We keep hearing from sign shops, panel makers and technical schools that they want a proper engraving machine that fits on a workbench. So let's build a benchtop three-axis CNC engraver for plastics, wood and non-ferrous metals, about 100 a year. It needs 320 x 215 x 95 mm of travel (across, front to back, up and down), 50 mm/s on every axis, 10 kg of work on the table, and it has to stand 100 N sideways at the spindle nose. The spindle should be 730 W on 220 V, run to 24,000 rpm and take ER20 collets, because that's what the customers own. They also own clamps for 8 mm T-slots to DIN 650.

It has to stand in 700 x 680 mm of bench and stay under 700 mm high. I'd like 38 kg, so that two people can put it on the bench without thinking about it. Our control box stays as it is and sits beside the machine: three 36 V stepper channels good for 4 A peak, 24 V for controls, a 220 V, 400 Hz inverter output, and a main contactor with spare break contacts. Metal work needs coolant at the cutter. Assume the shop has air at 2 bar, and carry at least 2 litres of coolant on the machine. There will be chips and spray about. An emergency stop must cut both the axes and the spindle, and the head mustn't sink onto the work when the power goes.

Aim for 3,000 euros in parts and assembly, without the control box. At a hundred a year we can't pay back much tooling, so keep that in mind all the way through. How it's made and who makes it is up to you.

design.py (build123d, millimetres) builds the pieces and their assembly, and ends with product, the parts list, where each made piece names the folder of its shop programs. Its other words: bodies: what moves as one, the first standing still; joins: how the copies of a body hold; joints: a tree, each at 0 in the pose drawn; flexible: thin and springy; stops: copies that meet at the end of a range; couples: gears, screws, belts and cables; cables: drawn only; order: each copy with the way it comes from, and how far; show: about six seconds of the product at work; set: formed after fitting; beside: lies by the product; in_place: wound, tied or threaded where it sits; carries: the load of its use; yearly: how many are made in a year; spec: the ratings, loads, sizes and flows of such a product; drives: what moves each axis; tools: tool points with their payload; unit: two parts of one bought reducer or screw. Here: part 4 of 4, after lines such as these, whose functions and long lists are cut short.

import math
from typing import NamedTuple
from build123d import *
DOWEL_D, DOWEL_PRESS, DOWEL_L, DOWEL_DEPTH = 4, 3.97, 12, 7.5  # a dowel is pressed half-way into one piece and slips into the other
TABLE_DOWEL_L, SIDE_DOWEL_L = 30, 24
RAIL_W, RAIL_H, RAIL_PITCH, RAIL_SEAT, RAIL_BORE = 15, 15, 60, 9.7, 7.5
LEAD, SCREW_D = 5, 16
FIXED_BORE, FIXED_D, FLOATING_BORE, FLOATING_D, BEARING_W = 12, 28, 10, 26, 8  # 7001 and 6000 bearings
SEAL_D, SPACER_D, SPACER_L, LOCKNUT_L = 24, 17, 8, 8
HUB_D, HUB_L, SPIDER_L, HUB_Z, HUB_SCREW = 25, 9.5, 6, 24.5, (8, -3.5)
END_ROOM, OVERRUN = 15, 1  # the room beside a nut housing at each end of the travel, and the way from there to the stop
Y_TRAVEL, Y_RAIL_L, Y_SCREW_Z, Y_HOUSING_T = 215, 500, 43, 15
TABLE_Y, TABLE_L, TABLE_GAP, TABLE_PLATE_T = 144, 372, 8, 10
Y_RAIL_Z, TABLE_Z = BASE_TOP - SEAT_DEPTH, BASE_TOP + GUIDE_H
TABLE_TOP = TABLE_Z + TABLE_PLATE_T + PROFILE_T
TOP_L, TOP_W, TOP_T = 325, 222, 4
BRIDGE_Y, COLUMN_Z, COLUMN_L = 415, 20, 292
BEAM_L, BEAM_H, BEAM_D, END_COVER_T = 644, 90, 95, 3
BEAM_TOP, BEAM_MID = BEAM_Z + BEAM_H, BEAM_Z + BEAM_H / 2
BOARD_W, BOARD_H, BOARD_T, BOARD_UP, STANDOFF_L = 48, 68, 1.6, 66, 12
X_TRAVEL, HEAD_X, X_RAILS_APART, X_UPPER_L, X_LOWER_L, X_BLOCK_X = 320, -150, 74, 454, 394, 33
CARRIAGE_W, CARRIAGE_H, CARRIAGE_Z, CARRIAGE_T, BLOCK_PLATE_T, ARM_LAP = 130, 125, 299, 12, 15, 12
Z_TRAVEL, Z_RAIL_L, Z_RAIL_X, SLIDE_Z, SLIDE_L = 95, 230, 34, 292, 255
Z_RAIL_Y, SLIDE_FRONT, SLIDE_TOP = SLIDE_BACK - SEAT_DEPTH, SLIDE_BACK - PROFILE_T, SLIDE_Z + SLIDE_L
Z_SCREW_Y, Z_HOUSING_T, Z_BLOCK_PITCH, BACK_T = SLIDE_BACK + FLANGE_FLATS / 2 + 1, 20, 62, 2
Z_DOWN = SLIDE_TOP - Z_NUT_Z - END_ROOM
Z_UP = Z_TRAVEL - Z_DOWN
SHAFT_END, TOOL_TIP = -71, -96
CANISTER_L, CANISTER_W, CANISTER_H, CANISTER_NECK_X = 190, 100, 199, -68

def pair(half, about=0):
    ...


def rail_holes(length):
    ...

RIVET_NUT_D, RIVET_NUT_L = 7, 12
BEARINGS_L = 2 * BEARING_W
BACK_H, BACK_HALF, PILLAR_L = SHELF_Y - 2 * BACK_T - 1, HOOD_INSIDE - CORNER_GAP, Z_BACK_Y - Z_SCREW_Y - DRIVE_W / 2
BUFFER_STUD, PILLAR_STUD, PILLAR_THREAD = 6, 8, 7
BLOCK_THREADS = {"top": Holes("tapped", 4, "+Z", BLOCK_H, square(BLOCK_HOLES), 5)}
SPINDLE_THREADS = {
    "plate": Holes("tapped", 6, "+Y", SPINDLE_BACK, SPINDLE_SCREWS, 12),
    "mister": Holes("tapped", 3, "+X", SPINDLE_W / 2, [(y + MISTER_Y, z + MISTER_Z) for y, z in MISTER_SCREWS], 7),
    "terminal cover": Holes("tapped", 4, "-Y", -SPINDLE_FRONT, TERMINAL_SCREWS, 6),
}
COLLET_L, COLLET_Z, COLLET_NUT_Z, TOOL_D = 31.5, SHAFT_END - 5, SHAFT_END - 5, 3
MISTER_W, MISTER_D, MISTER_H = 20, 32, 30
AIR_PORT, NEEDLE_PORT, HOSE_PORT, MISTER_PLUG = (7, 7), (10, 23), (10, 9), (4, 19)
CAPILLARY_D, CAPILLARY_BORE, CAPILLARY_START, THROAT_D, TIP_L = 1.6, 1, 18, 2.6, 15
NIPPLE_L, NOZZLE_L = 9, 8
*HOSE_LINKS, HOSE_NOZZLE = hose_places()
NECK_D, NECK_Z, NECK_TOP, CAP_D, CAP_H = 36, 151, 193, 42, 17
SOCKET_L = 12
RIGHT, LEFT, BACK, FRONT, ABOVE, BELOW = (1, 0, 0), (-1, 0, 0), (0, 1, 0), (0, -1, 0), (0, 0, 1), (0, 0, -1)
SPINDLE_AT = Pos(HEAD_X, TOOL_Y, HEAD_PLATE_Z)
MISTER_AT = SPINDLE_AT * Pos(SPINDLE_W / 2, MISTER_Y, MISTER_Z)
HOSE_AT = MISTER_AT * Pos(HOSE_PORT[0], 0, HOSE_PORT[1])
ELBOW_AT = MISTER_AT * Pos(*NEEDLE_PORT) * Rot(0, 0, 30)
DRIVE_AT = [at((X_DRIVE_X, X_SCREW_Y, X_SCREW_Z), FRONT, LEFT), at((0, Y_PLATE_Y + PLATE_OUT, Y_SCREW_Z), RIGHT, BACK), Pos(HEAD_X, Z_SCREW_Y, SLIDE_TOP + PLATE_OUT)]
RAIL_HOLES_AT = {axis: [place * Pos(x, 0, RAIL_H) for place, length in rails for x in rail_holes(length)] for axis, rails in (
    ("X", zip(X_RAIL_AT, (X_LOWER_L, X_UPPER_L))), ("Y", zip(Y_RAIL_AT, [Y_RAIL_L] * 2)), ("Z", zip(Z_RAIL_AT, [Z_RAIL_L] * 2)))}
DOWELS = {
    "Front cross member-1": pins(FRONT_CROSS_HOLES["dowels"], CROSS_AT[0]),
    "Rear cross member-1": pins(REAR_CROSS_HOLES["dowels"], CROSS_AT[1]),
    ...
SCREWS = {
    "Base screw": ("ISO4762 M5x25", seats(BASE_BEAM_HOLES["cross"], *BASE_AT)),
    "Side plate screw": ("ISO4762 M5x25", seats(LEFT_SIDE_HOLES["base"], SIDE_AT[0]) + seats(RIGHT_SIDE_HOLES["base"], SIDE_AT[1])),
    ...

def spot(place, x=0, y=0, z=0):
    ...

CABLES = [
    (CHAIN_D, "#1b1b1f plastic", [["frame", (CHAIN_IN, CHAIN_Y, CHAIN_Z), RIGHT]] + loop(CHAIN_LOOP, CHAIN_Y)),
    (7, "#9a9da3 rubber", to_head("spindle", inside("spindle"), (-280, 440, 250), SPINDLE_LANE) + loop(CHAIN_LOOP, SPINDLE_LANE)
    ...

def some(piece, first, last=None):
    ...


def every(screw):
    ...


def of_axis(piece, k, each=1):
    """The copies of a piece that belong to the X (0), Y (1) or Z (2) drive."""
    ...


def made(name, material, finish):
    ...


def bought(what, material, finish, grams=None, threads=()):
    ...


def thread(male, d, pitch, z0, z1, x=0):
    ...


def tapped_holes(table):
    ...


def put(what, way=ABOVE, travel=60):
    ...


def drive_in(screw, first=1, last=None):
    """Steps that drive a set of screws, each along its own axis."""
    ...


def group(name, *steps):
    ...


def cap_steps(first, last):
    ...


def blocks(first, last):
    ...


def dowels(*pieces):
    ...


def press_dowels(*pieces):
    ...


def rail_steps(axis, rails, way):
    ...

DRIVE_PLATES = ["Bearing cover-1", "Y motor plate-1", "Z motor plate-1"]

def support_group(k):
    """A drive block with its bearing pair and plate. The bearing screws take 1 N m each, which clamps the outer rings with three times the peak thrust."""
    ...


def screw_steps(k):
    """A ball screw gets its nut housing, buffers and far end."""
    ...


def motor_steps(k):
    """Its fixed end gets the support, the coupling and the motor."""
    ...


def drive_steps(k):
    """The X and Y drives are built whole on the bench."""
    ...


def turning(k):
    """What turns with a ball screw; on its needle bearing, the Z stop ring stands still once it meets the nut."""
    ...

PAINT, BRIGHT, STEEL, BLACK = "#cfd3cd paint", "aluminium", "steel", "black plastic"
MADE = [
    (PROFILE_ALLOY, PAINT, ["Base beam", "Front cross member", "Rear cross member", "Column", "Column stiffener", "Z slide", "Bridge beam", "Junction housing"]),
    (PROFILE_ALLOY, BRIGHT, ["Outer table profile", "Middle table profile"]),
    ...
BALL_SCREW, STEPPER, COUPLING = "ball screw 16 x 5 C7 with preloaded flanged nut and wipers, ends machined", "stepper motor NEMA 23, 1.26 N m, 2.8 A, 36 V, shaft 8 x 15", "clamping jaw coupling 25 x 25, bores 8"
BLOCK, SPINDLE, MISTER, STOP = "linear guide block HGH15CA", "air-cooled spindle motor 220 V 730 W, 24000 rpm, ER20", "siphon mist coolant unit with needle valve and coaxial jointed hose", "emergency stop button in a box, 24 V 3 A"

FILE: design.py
FIXED_BEARING, CANISTER = "angular contact ball bearing 7001 2RS, 12 x 28 x 8, of a matched and preloaded DF pair", "HDPE canister, 2.5 litres, with screw cap"
LOCKNUT_THREAD = (FIXED_BORE, 1, BEARINGS_L - 1.5, BEARINGS_L + LOCKNUT_L)
SPINDLE_FIXED = ["Spindle body-1", "Spindle stator-1", "Spindle nose-1", "Spindle front bearing-1", "Spindle rear bearing-1", "Spindle grille-1", "Terminal cover-1", "Terminal gland-1"]
MISTER_PARTS = ["Mister block-1", "Air collar-1", "Needle valve-1", "Needle knob-1", "Liquid elbow-1", "Jointed hose-1", "Nozzle tip-1", "Capillary-1", "Mister plug-1"]
TABLE_PROFILES = [*some("Outer table profile", 1, 2), "Middle table profile-1"]
TABLE_STRIPS = ["Front table strip-1", "Outer table strip-1", "Middle table strip-1"]
CAPPED_PIECES = [name for name in [*some("Base beam", 1, 2), "Front cross member-1", "Rear cross member-1", *TABLE_PROFILES] for _ in range(2)] + ["Column stiffener-1"]
RAILS = {"X": [("Lower X rail-1", X_LOWER_L), ("Upper X rail-1", X_UPPER_L)], "Y": [(name, Y_RAIL_L) for name in some("Y rail", 1, 2)], "Z": [(name, Z_RAIL_L) for name in some("Z rail", 1, 2)]}
X_RANGE, Y_RANGE, Z_RANGE = [(low - OVERRUN, high + OVERRUN) for low, high in (pair(X_TRAVEL / 2, -HEAD_X), (0, Y_TRAVEL), (-Z_DOWN, Z_UP))]  # from stop to stop
THRUST_PER_NM = 2 * math.pi * 0.9 / (LEAD / 1000)  # the steppers give 0.6 N m at full feed and hold 1.26

product = {
    "name": "Benchtop CNC engraving machine",
    "yearly": 100,
    "pieces": {
        **{name: entry for material, finish, names in MADE for piece in names for name, entry in made(piece, material, finish).items()},
        **{name: {"bought": standard, "finish": "zinc steel"} for name, (standard, _) in SCREWS.items()},
        "Foot": bought("rubber machine foot 20 x 6 with M5 stud", "rubber", "black rubber", 5, thread(True, 5, 0.8, 0, 9)),
        "End cap": bought("profile end cap 90 x 22", "PA6", BLACK),
        "Housing foot": bought("tube end plug 80 x 80 with drain hole", "HDPE", BLACK),
        **{name: {"bought": f"ISO2338 {DOWEL_D}x{length}"} for name, length in (("Dowel", DOWEL_L), ("Side dowel", SIDE_DOWEL_L), ("Table dowel", TABLE_DOWEL_L))},
        **{name: bought(f"linear guide rail HGR15, {length} long", "steel", STEEL, round(1.45 * length)) for name, length in (
            ("Lower X rail", X_LOWER_L), ("Upper X rail", X_UPPER_L), ("Y rail", Y_RAIL_L), ("Z rail", Z_RAIL_L))},
        **{f"{axis} rail plug": bought("rail bolt cap C4", "acetal (POM)", "#1f6b4a plastic") for axis in "XYZ"},
        "Guide block": bought(BLOCK, "steel", STEEL, 165, tapped_holes(BLOCK_THREADS)),
        "Block ends": bought(BLOCK, "acetal (POM)", "#a3242a plastic", 15),
        **{f"{axis} ball screw": bought(BALL_SCREW, "steel", STEEL, threads=thread(True, *LOCKNUT_THREAD)) for axis in "XYZ"},
        "Ball nut": bought(BALL_SCREW, "steel", STEEL, 190),
        "Fixed bearing inner": bought(FIXED_BEARING, "steel", STEEL, 7),
        "Fixed bearing outer": bought(FIXED_BEARING, "steel", STEEL, 14),
        "Floating bearing inner": {"bought": "BEARING 6000"},
        "Floating bearing outer": {"bought": "BEARING 6000"},
        "Circlip": bought("circlip DIN 471 10 x 1", "spring steel", "blackened steel") | {"flexible": True},
        "Stop washer": {"bought": "ISO7089 M10"},
        "Stop bearing": bought("needle thrust bearing AXK 1024 between two AS 1024 washers", "steel", STEEL, 9),
        "Stop ring": bought("polyurethane buffer ring 11 x 25 x 6", "TPU", "#c8a23c plastic"),
        "Shaft seal": bought("lip seal ring G 17 x 24 x 3", "rubber NBR", "black rubber"),
        "Locknut": bought("self-locking bearing locknut M12 x 1", "steel", "blackened steel", threads=thread(False, FIXED_BORE, 1, 0, LOCKNUT_L)),
        "Coupling hub": bought(COUPLING, "aluminium", BRIGHT, threads=[{"male": False, "d": 3, "pitch": 0.5, "from": [HUB_SCREW[0], 0.5, HUB_L / 2], "to": [HUB_SCREW[0], 8, HUB_L / 2]}]),
        "Coupling spider": bought(COUPLING, "TPU", "red plastic"),
        "Stepper": bought(STEPPER, "steel", "black paint", 540),
        "Stepper rotor": bought(STEPPER, "steel", STEEL, 160),
        "Buffer": bought("stop bolt 10 x 14 with polyurethane cap and M4 stud", "steel", "blackened steel", 8, thread(True, 4, 0.7, 0, -BUFFER_STUD)),
        "Home sensor": bought("flat flush inductive proximity switch 24 V NPN, end sensing, factor 1: 4 mm on aluminium", "PBT-GF30", "#e0a020 plastic", 8),
        "Z home sensor": bought("flat flush inductive proximity switch 24 V NPN, top sensing, factor 1: 2 mm on aluminium", "PBT-GF30", "#e0a020 plastic", 8),
        "Spindle body": bought(SPINDLE, "aluminium", "#b4aca6 paint", 950, tapped_holes(SPINDLE_THREADS)),
        "Spindle stator": bought(SPINDLE, "steel", "copper", 620),
        "Spindle nose": bought(SPINDLE, "aluminium", "#26242a paint", 190),
        "Spindle front bearing": bought(SPINDLE, "steel", STEEL, 76),
        "Spindle rear bearing": bought(SPINDLE, "steel", STEEL, 21),
        "Spindle grille": bought(SPINDLE, "PA6", "#3a3640 plastic", 10),
        "Terminal cover": bought(SPINDLE, "PA6", "#26242a plastic", 35),
        "Terminal gland": bought(SPINDLE, "PA6", "#e6e4da plastic", 5),
        "Spindle shaft": bought(SPINDLE, "steel", "#6b5548 paint", 680, thread(True, 25, 1.5, SHAFT_END, SHAFT_END + 12)),
        "Collet": bought("spring collet ER20, 3 mm", "spring steel", STEEL),
        "Collet nut": bought("collet nut ER20, M25 x 1.5", "steel", "blackened steel", threads=thread(False, 25, 1.5, 4, 16)),
        "Cutter": bought("carbide engraving cutter, 3 mm shank, 30 degrees", "steel", "blackened steel"),
        "Mister block": bought(MISTER, "aluminium", "black paint"),
        "Air collar": bought(MISTER, "acetal (POM)", "#a3243a plastic"),
        **{name: bought(MISTER, "brass", "brass") for name in ("Needle valve", "Liquid elbow", "Nozzle tip")},
        "Needle knob": bought(MISTER, "PA6", BLACK),
        "Jointed hose": bought(MISTER, "acetal (POM)", "#1d3f8f plastic"),
        "Capillary": bought(MISTER, "PTFE", "white plastic"),
        "Mister plug": bought(MISTER, "brass", "chrome"),
        "Chain tie": bought("cable tie 3 x 140", "PA6", BLACK),
        "Lead tie": bought("cable tie 3 x 100", "PA6", BLACK),
        "Canister": bought(CANISTER, "HDPE", "#e9e7e6 plastic", 140, thread(True, NECK_D, 3, NECK_TOP - 14, NECK_TOP, CANISTER_NECK_X)),
        "Canister cap": bought(CANISTER, "HDPE", BLACK, 8, thread(False, NECK_D, 3, -CAP_H, -2)),
        "Chain anchor": bought("cable chain end bracket with tie comb, size 18", "PA6", BLACK),
        "Clinch nut": {"bought": "CLINCH M4"},
        "Grommet": bought("rubber grommet for a 14 mm hole", "rubber", "black rubber"),
        "Pillar": bought(f"hexagon spacer M5 x {PILLAR_L:g}, male and female", "steel", "zinc steel", threads=thread(True, 5, 0.8, -PILLAR_L, -PILLAR_L - PILLAR_STUD) + thread(False, 5, 0.8, 0, -PILLAR_THREAD)),
        "Slot grommet": bought("split cable entry seal IP54 for a 37 x 11 slot, four leads", "rubber NBR", "#b9bcbd rubber"),
        "Pad grommet": bought("split cable entry seal IP54 for a 71 x 12 slot, six leads", "rubber NBR", "#b9bcbd rubber"),
        "Lead clip": bought("cable P-clip, 8 mm", "PA6", BLACK),
        "Spindle socket": bought("panel connector M12 power, S-coded, 3 + PE leading, 630 V 12 A, IP67, M16 x 1.5, potted leads", "brass", "chrome", 20, thread(True, 16, 1.5, 0, -SOCKET_L)),
        "Spindle socket nut": bought("toothed earthing locknut M16 x 1.5", "brass", "chrome", threads=thread(False, 16, 1.5, 0, 3)),
        "Power socket": bought("panel socket GX16, 4 poles, 250 V 7 A", "zinc", "chrome", 9, thread(True, 16, 1, 0, -SOCKET_L)),
        "Signal socket": bought("panel socket GX16, 8 poles, 125 V 4 A", "zinc", "chrome", 9, thread(True, 16, 1, 0, -SOCKET_L)),
        "Air bulkhead": bought("push-in bulkhead union for 6 mm tube, M16 x 1", "brass", "chrome", threads=thread(True, 16, 1, 0, -SOCKET_L)),
        "Socket nut": bought("panel nut M16 x 1", "brass", "chrome", threads=thread(False, 16, 1, 0, 3)),
        "Gland": bought("cable gland M12 x 1.5, 3 to 6.5 mm", "PA6", "#b9bcbd plastic", threads=thread(True, 12, 1.5, 0, -8)),
        "Gland nut": bought("gland locknut M12 x 1.5", "brass", "chrome", threads=thread(False, 12, 1.5, 0, 3)),
        "Standoff": {"bought": f"STANDOFF M3x{STANDOFF_L}"},
        "Earth washer": bought("toothed lock washer DIN 6798 A 4.3", "spring steel", "zinc steel"),
        "Tie nut": bought("blind rivet nut M5 x 12, knurled, with flush rim", "steel", "zinc steel", threads=thread(False, 5, 0.8, -5, -RIVET_NUT_L)) | {"set": True},
        "Earth nut": {"bought": "ISO4032 M4"},
        "Stop box": bought(STOP, "PC", "yellow plastic", 90),
        "Stop button": bought(STOP, "PC", "red plastic", 25),
        "Zero sensor": bought("tool zero touch sensor, 24 V", "aluminium", BRIGHT, 70),
    },
    "bodies": {
        "frame": ["Base beam-1"],
        "table": ["Table plate-1", *TABLE_PROFILES, *TABLE_STRIPS, *some("End cap", 9, 14), *some("Table dowel", 1, 2), *blocks(4, 7), "Y nut housing-1", "Ball nut-2", *some("Buffer", 3, 4), *of_axis("Nut screw", 1, 6),
                  *[name for screw in ("Y block screw", "Table screw", "Y housing screw") for name in every(screw)]],
        "carriage": ["Carriage plate-1", "Block plate-1", "Carriage arm-1", *blocks(1, 3), *blocks(8, 11), "X nut housing-1", "Z nut housing-1", "Ball nut-1", "Ball nut-3", "Buffer-1", "Buffer-2", "Buffer-5",
                     *dowels("Carriage arm-1", "Carriage plate-1"), *of_axis("Nut screw", 0, 6), *of_axis("Nut screw", 2, 6),
                     *[name for screw in ("X block screw", "Z block screw", "Arm screw", "X housing screw", "Block plate screw", "Channel screw", "Z housing screw") for name in every(screw)]],
        "slide": ["Z slide-1", *some("Z rail", 1, 2), *some("Z rail plug", 1, len(RAIL_HOLES_AT["Z"])), "Z motor plate-1", "Drive block-3", "Stepper-3", "Shaft seal-3", *of_axis("Fixed bearing outer", 2, 2),
                  *of_axis("Bearing screw", 2, 4), *of_axis("Motor screw", 2, 4), "Z home sensor-1", "Sensor screw-3", "Slotted plate-1", "Spindle plate-1", *some("Clamp strip", 1, 2), *SPINDLE_FIXED, *MISTER_PARTS,
                  "Z hood-1", "Z back sheet-1", "Grommet-1", "Chain anchor-2", "Chain tie-2", *some("Lead tie", 1, 2), *some("Pillar", 1, 2), *some("Clinch nut", 1, 2), *some("Anchor screw", 3, 4), *some("Hood screw", 5, 8),
                  *[name for screw in ("Z rail screw", "Z motor plate screw", "Slotted plate screw", "Edge screw", "Clamp screw", "Spindle screw", "Terminal screw", "Mister screw", "Back sheet screw", "Pillar screw") for name in every(screw)]],
        "tool": ["Spindle shaft-1", "Collet-1", "Collet nut-1", "Cutter-1"],
        **{f"{axis} screw": turning(k) for k, axis in enumerate("XYZ")},
    },
    "joins": [
        *[[f"End cap-{k}", piece, "press"] for k, piece in enumerate(CAPPED_PIECES, 1)],
        *[[f"{axis} rail plug-{k}", rail, "press"] for axis, rails in RAILS.items() for k, rail in enumerate([name for name, length in rails for _ in rail_holes(length)], 1)],
        *[[strip, piece, "glue"] for strip, piece in zip(TABLE_STRIPS, TABLE_PROFILES)],
        *[[dowel, TABLE_PROFILES[2], "press"] for dowel in some("Table dowel", 1, 2)],
        *[[dowel, piece, "press"] for piece in DOWELS for dowel in dowels(piece)],
        *[[dowel, piece, "press"] for dowel, piece in zip(some("Side dowel", 1, 4), ["Left side plate-1"] * 2 + ["Right side plate-1"] * 2)],
        *[[nut, "Junction housing-1", "crimp"] for nut in some("Tie nut", 1, 2)],
        *[[f"Shaft seal-{k}", piece, "press"] for k, piece in enumerate(DRIVE_PLATES, 1)],
        *[[f"Circlip-{k}", f"{axis} ball screw-1", "snap"] for k, axis in enumerate("XYZ", 1)],
        *[[hub, shaft, "clamp"] for k, axis in enumerate("XYZ") for hub, shaft in zip(of_axis("Coupling hub", k, 2), (f"{axis} ball screw-1", f"Stepper rotor-{k + 1}"))],
        *[[standoff, "Connector panel-1", "press"] for standoff in some("Standoff", 1, 4)],
        *[[nut, "Z back sheet-1", "press"] for nut in some("Clinch nut", 1, 2)],
        ["Housing foot-1", "Junction housing-1", "press"], ["Slot grommet-1", "Bridge beam-1", "press"], ["Pad grommet-1", "Left pad-1", "press"],
        ["Grommet-1", "Z back sheet-1", "snap"], ["Cutter-1", "Collet-1", "clamp"], ["Canister-1", "Canister holder-1", "rests"],
    ],
    "joints": [
        {"name": "Y", "type": "slide", "on": "frame", "moves": "table", "at": [0, TABLE_Y, Y_RAIL_Z + RAIL_H], "axis": BACK, "range": Y_RANGE},
        {"name": "X", "type": "slide", "on": "frame", "moves": "carriage", "at": [HEAD_X, BRIDGE_Y - RAIL_H, BEAM_MID], "axis": RIGHT, "range": X_RANGE},
        {"name": "Z", "type": "slide", "on": "carriage", "moves": "slide", "at": [HEAD_X, Z_RAIL_Y + RAIL_H, CARRIAGE_Z + Z_BLOCK_PITCH], "axis": ABOVE, "range": Z_RANGE},
        {"name": "spindle", "type": "hinge", "on": "slide", "moves": "tool", "at": spot(SPINDLE_AT), "axis": BELOW},
        *[{"name": f"{axis} screw", "type": "hinge", "on": on, "moves": f"{axis} screw", "at": spot(place), "axis": way} for axis, on, place, way in zip("XYZ", ("frame", "frame", "slide"), DRIVE_AT, (RIGHT, BACK, ABOVE))],
    ],
    "couples": [{"follows": f"{axis} screw", "drive": axis, "ratio": hand * 360 / LEAD, "between": [f"{axis} ball screw-1", f"Ball nut-{k}"], "unit": True} for k, (axis, hand) in enumerate(zip("XYZ", (-1, -1, 1)), 1)],
    "stops": [{"joint": joint, "at": end, "between": between} for joint, end, between in (
        ("X", X_RANGE[0], ["Buffer-1", "Bearing cover-1"]), ("X", X_RANGE[1], ["Buffer-2", "X floating block-1"]),
        ("Y", Y_RANGE[0], ["Buffer-3", "Front cross member-1"]), ("Y", Y_RANGE[1], ["Buffer-4", "Rear cross member-1"]),
        ("Z", Z_RANGE[0], ["Z motor plate-1", "Buffer-5"]), ("Z", Z_RANGE[1], ["Stop ring-1", "Ball nut-3"]))],

    # Z has no brake. The head's 78 N turn the screw with 0.055 N m. Against that the preloaded nut drags 0.04 and the bearings and seal 0.03; the motor adds
    # 0.04 of detent at rest, and with its windings shorted 0.09 or more from a creep up to full feed.
    "drives": [
        *[{"joint": axis, "by": [f"Stepper-{k}", f"Stepper rotor-{k}"], "rated": round(0.6 * THRUST_PER_NM), "peak": round(1.26 * THRUST_PER_NM), "speed": 50, "brake": False} for k, axis in enumerate("XYZ", 1)],
        {"joint": "spindle", "by": ["Spindle stator-1", "Spindle shaft-1"], "rated": 0.29, "peak": 0.45, "speed": 24000 * 6, "brake": False},
    ],
    "tools": [{"on": "Cutter-1", "at": spot(SPINDLE_AT, z=TOOL_TIP), "payload_kg": 0.1}, {"on": "Middle table strip-1", "at": [0, TABLE_Y, TABLE_TOP + TOP_T], "payload_kg": 10}],
    "carries": [{"on": TABLE_STRIPS, "newtons": 100}],
    "beside": ["Stop box-1", "Stop button-1", "Zero sensor-1"],
    "cables": [{"d": d, "finish": finish, "through": through} for d, finish, through in CABLES],
    "order": [
        # base
        put(["Front cross member-1", "Rear cross member-1"]), put(some("Foot", 1, 4), BELOW, 15), *press_dowels("Front cross member-1", "Rear cross member-1"), put(some("Base beam", 1, 2)), *drive_in("Base screw"),
        *rail_steps("Y", some("Y rail", 1, 2), ABOVE),
        group("Y bracket", put("Y motor plate-1"), put(some("Y gusset", 1, 2), FRONT, 20), *drive_in("Gusset screw")),
        *drive_steps(1), put("@Y drive", ABOVE, 90), *drive_in("Y motor plate screw"), *drive_in("Gusset foot screw"), *drive_in("Y floating block screw"), put("Home sensor-2"), *drive_in("Sensor screw", 2, 2),
        put("Screw cover-1"), *drive_in("Cover screw"), put("Y hood-1", ABOVE, 80), *drive_in("Hood screw", 1, 4), put("Lead clip-1", BELOW, 12), *drive_in("Clip screw"),
        # table: the plate is tightened on blocks that stand on their rails, and the outer profiles then cover those screws
        *[put(blocks(k, k), FRONT, 320) for k in (5, 7, 4, 6)], *cap_steps(1, 8),
        group("table", put(TABLE_PROFILES[2]), put(some("Table dowel", 1, 2), BELOW), put("Table plate-1", BELOW), *drive_in("Table screw", 1, 4)),
        put("@table"), *drive_in("Y block screw"), *drive_in("Y housing screw"), put(TABLE_PROFILES[:2]), *drive_in("Table screw", 5), *cap_steps(9, 14), put(TABLE_STRIPS),
        # portal: built on the bench from the beam outward, and lowered over the base
        *drive_steps(0),
        group("bridge", put("Bridge beam-1"), *press_dowels("Bridge beam-1"), *rail_steps("X", ["Lower X rail-1", "Upper X rail-1"], FRONT),
              {"put": ["@X drive"], "path": [(0, 0.8, -0.8), (-BEAM_L, 0, 0)]}, *drive_in("X drive screw"), *drive_in("X floating block screw")),
        group("housing", put("Junction housing-1"), put(some("Tie nut", 1, 2), RIGHT, 20), put("Housing foot-1", BELOW, 16),
              *drive_in("Earth screw", 2, 2), *[{"put": [name], "path": [(0, -20, 0), (0, 0, 30)]} for name in ("Earth washer-2", "Earth nut-2")]),
        group("portal", put(some("Column", 1, 2)), *press_dowels("Column-1", "Column-2"), put("Column stiffener-1", RIGHT), *drive_in("High tie screw", 2, 2), *cap_steps(15, 15),
              put(["Left pad-1", "Right pad-1"]), *drive_in("Pad screw"), put("Pad grommet-1", ABOVE, 15), put("Home sensor-1"), *drive_in("Sensor screw", 1, 1), put("@bridge"), *drive_in("Beam screw"),
              put("Left side plate-1", RIGHT, 20), put("Right side plate-1", LEFT, 20), *drive_in("Column screw"), *drive_in("Low tie screw"),
              put("@housing", LEFT), *drive_in("Housing tie screw"), *drive_in("High tie screw", 1, 1)),
        put("@portal", ABOVE, 120), put(some("Side dowel", 1, 2), LEFT, 30), put(some("Side dowel", 3, 4), RIGHT, 30), *drive_in("Side plate screw"),
        put("End cover-1", LEFT), *drive_in("End cover screw", 1, 4), *drive_in("Blanking screw"), put("Slot grommet-1", ABOVE, 15), put("Earth washer-3", BACK, 10), *drive_in("Earth screw", 3, 3),
        # carriage: the X nut's screws are only snug until it stands at its right stop; four are then tightened through the floating block, the other two with that block drawn off, and the beam is closed
        *[put(blocks(k, k), LEFT, 160) for k in (3, 2, 1)],
        group("arm", put("Carriage arm-1"), *press_dowels("Carriage arm-1")), put("@arm", BELOW, 30), *drive_in("X housing screw"),
        put("Carriage plate-1", FRONT), *drive_in("X block screw"), *drive_in("Arm screw"), *press_dowels("Carriage plate-1"), put("End cover-2", RIGHT), *drive_in("End cover screw", 5, 8),
        # Z unit: the block plate is tightened on blocks that stand on their rails; the nut housing is screwed down before the motor stands over it
        group("Z unit", put("Z slide-1"), *rail_steps("Z", some("Z rail", 1, 2), BACK), put("Z home sensor-1", BACK), *drive_in("Sensor screw", 3, 3),
              *[put(blocks(k, k), BELOW, 160) for k in (9, 11, 8, 10)], put("Block plate-1", BACK), *drive_in("Z block screw")),
        put("@Z unit", FRONT), *drive_in("Block plate screw"), put("Channel screw-1", FRONT, 80),
        group("Z screw", *screw_steps(2)), put("@Z screw", ABOVE, 170), *drive_in("Z housing screw"), support_group(2), *motor_steps(2),
        put("Slotted plate-1", FRONT), *drive_in("Slotted plate screw"), *drive_in("Edge screw"),
        # spindle
        group("spindle", put(SPINDLE_FIXED + ["Spindle shaft-1"]), *drive_in("Terminal screw"), put("Spindle plate-1", BACK), *drive_in("Spindle screw"), put(MISTER_PARTS, RIGHT), *drive_in("Mister screw")),
        put("@spindle", FRONT), put("Clamp strip-1", LEFT, 20), put("Clamp strip-2", RIGHT, 20), *drive_in("Clamp screw"),
        put("Collet-1", BELOW, 35), put("Collet nut-1", BELOW, 25), put("Cutter-1", BELOW, 45),
        # covers and wiring
        group("back sheet", put("Z back sheet-1"), put(some("Clinch nut", 1, 2), ABOVE, 10), put("Grommet-1", BACK, 10), put("Chain anchor-2", BELOW), *drive_in("Anchor screw", 3, 4)),
        put(some("Pillar", 1, 2), BACK, 15), put("@back sheet", BACK), *drive_in("Back sheet screw"), *drive_in("Pillar screw"),
        put("Z hood-1", FRONT, 100), *drive_in("Hood screw", 5, 8), put("Chain anchor-1", BACK), *drive_in("Anchor screw", 1, 2),
        group("panel", put("Connector panel-1"), put(some("Standoff", 1, 4), BACK, 20), put([*some("Power socket", 1, 3), "Spindle socket-1", "Signal socket-1", "Air bulkhead-1", *some("Gland", 1, 4)], BACK, 20),
              put([*some("Socket nut", 1, 5), "Spindle socket nut-1", *some("Gland nut", 1, 4)], FRONT, 20), *drive_in("Earth screw", 1, 1), put("Earth washer-1", FRONT, 20), put("Earth nut-1", FRONT, 20), put("Sensor board-1", FRONT), *drive_in("Board screw")),
        put("@panel", BACK), *drive_in("Panel screw"),
        put("Canister holder-1", BACK), *drive_in("Holder screw"), put("Canister-1", ABOVE, 130), put("Canister cap-1", ABOVE, 25), put(["Stop box-1", "Stop button-1"]), put("Zero sensor-1"),
        {"put": some("Chain tie", 1, 2) + some("Lead tie", 1, 2), "in_place": "tied"},
    ],
    "show": [
        {"move": {"X": 30, "Y": 180, "Z": -40, "spindle": 720}, "seconds": 1.2},
        {"move": {"Z": -85, "spindle": 1440}, "seconds": 0.6},
        {"move": {"X": 240, "spindle": 3240}, "seconds": 1.4, "steady": True},
        {"move": {"Y": 40, "spindle": 4320}, "seconds": 0.9, "steady": True},
        {"move": {"X": 30, "spindle": 6120}, "seconds": 1.4, "steady": True},
        {"move": {"Y": 180, "spindle": 7200}, "seconds": 0.9, "steady": True},
        {"move": {"X": 0, "Y": 0, "Z": 0, "spindle": 7920}, "seconds": 1.2},
    ],
    "spec": {
        "size": [700, 680, 700], "grams": 38000, "volts": 220, "watts": 730,
        "flows": [{"of": "air", "bar": 2, "in": spot(MISTER_AT, *AIR_PORT, MISTER_H - 2), "out": spot(HOSE_AT * HOSE_NOZZLE, (THROAT_D + CAPILLARY_D) / 4, 0, NOZZLE_L + TIP_L - 1), "bore": (THROAT_D - CAPILLARY_D) / 2},
                  {"of": "water", "bar": 0, "in": spot(ELBOW_AT, z=-10), "out": spot(HOSE_AT * HOSE_NOZZLE, z=NOZZLE_L + TIP_L - 1), "bore": 0.5}],
        "loads": [{"on": "Collet nut-1", "newtons": 100, "way": RIGHT, "at": spot(SPINDLE_AT, z=COLLET_NUT_Z)}],
    },
}
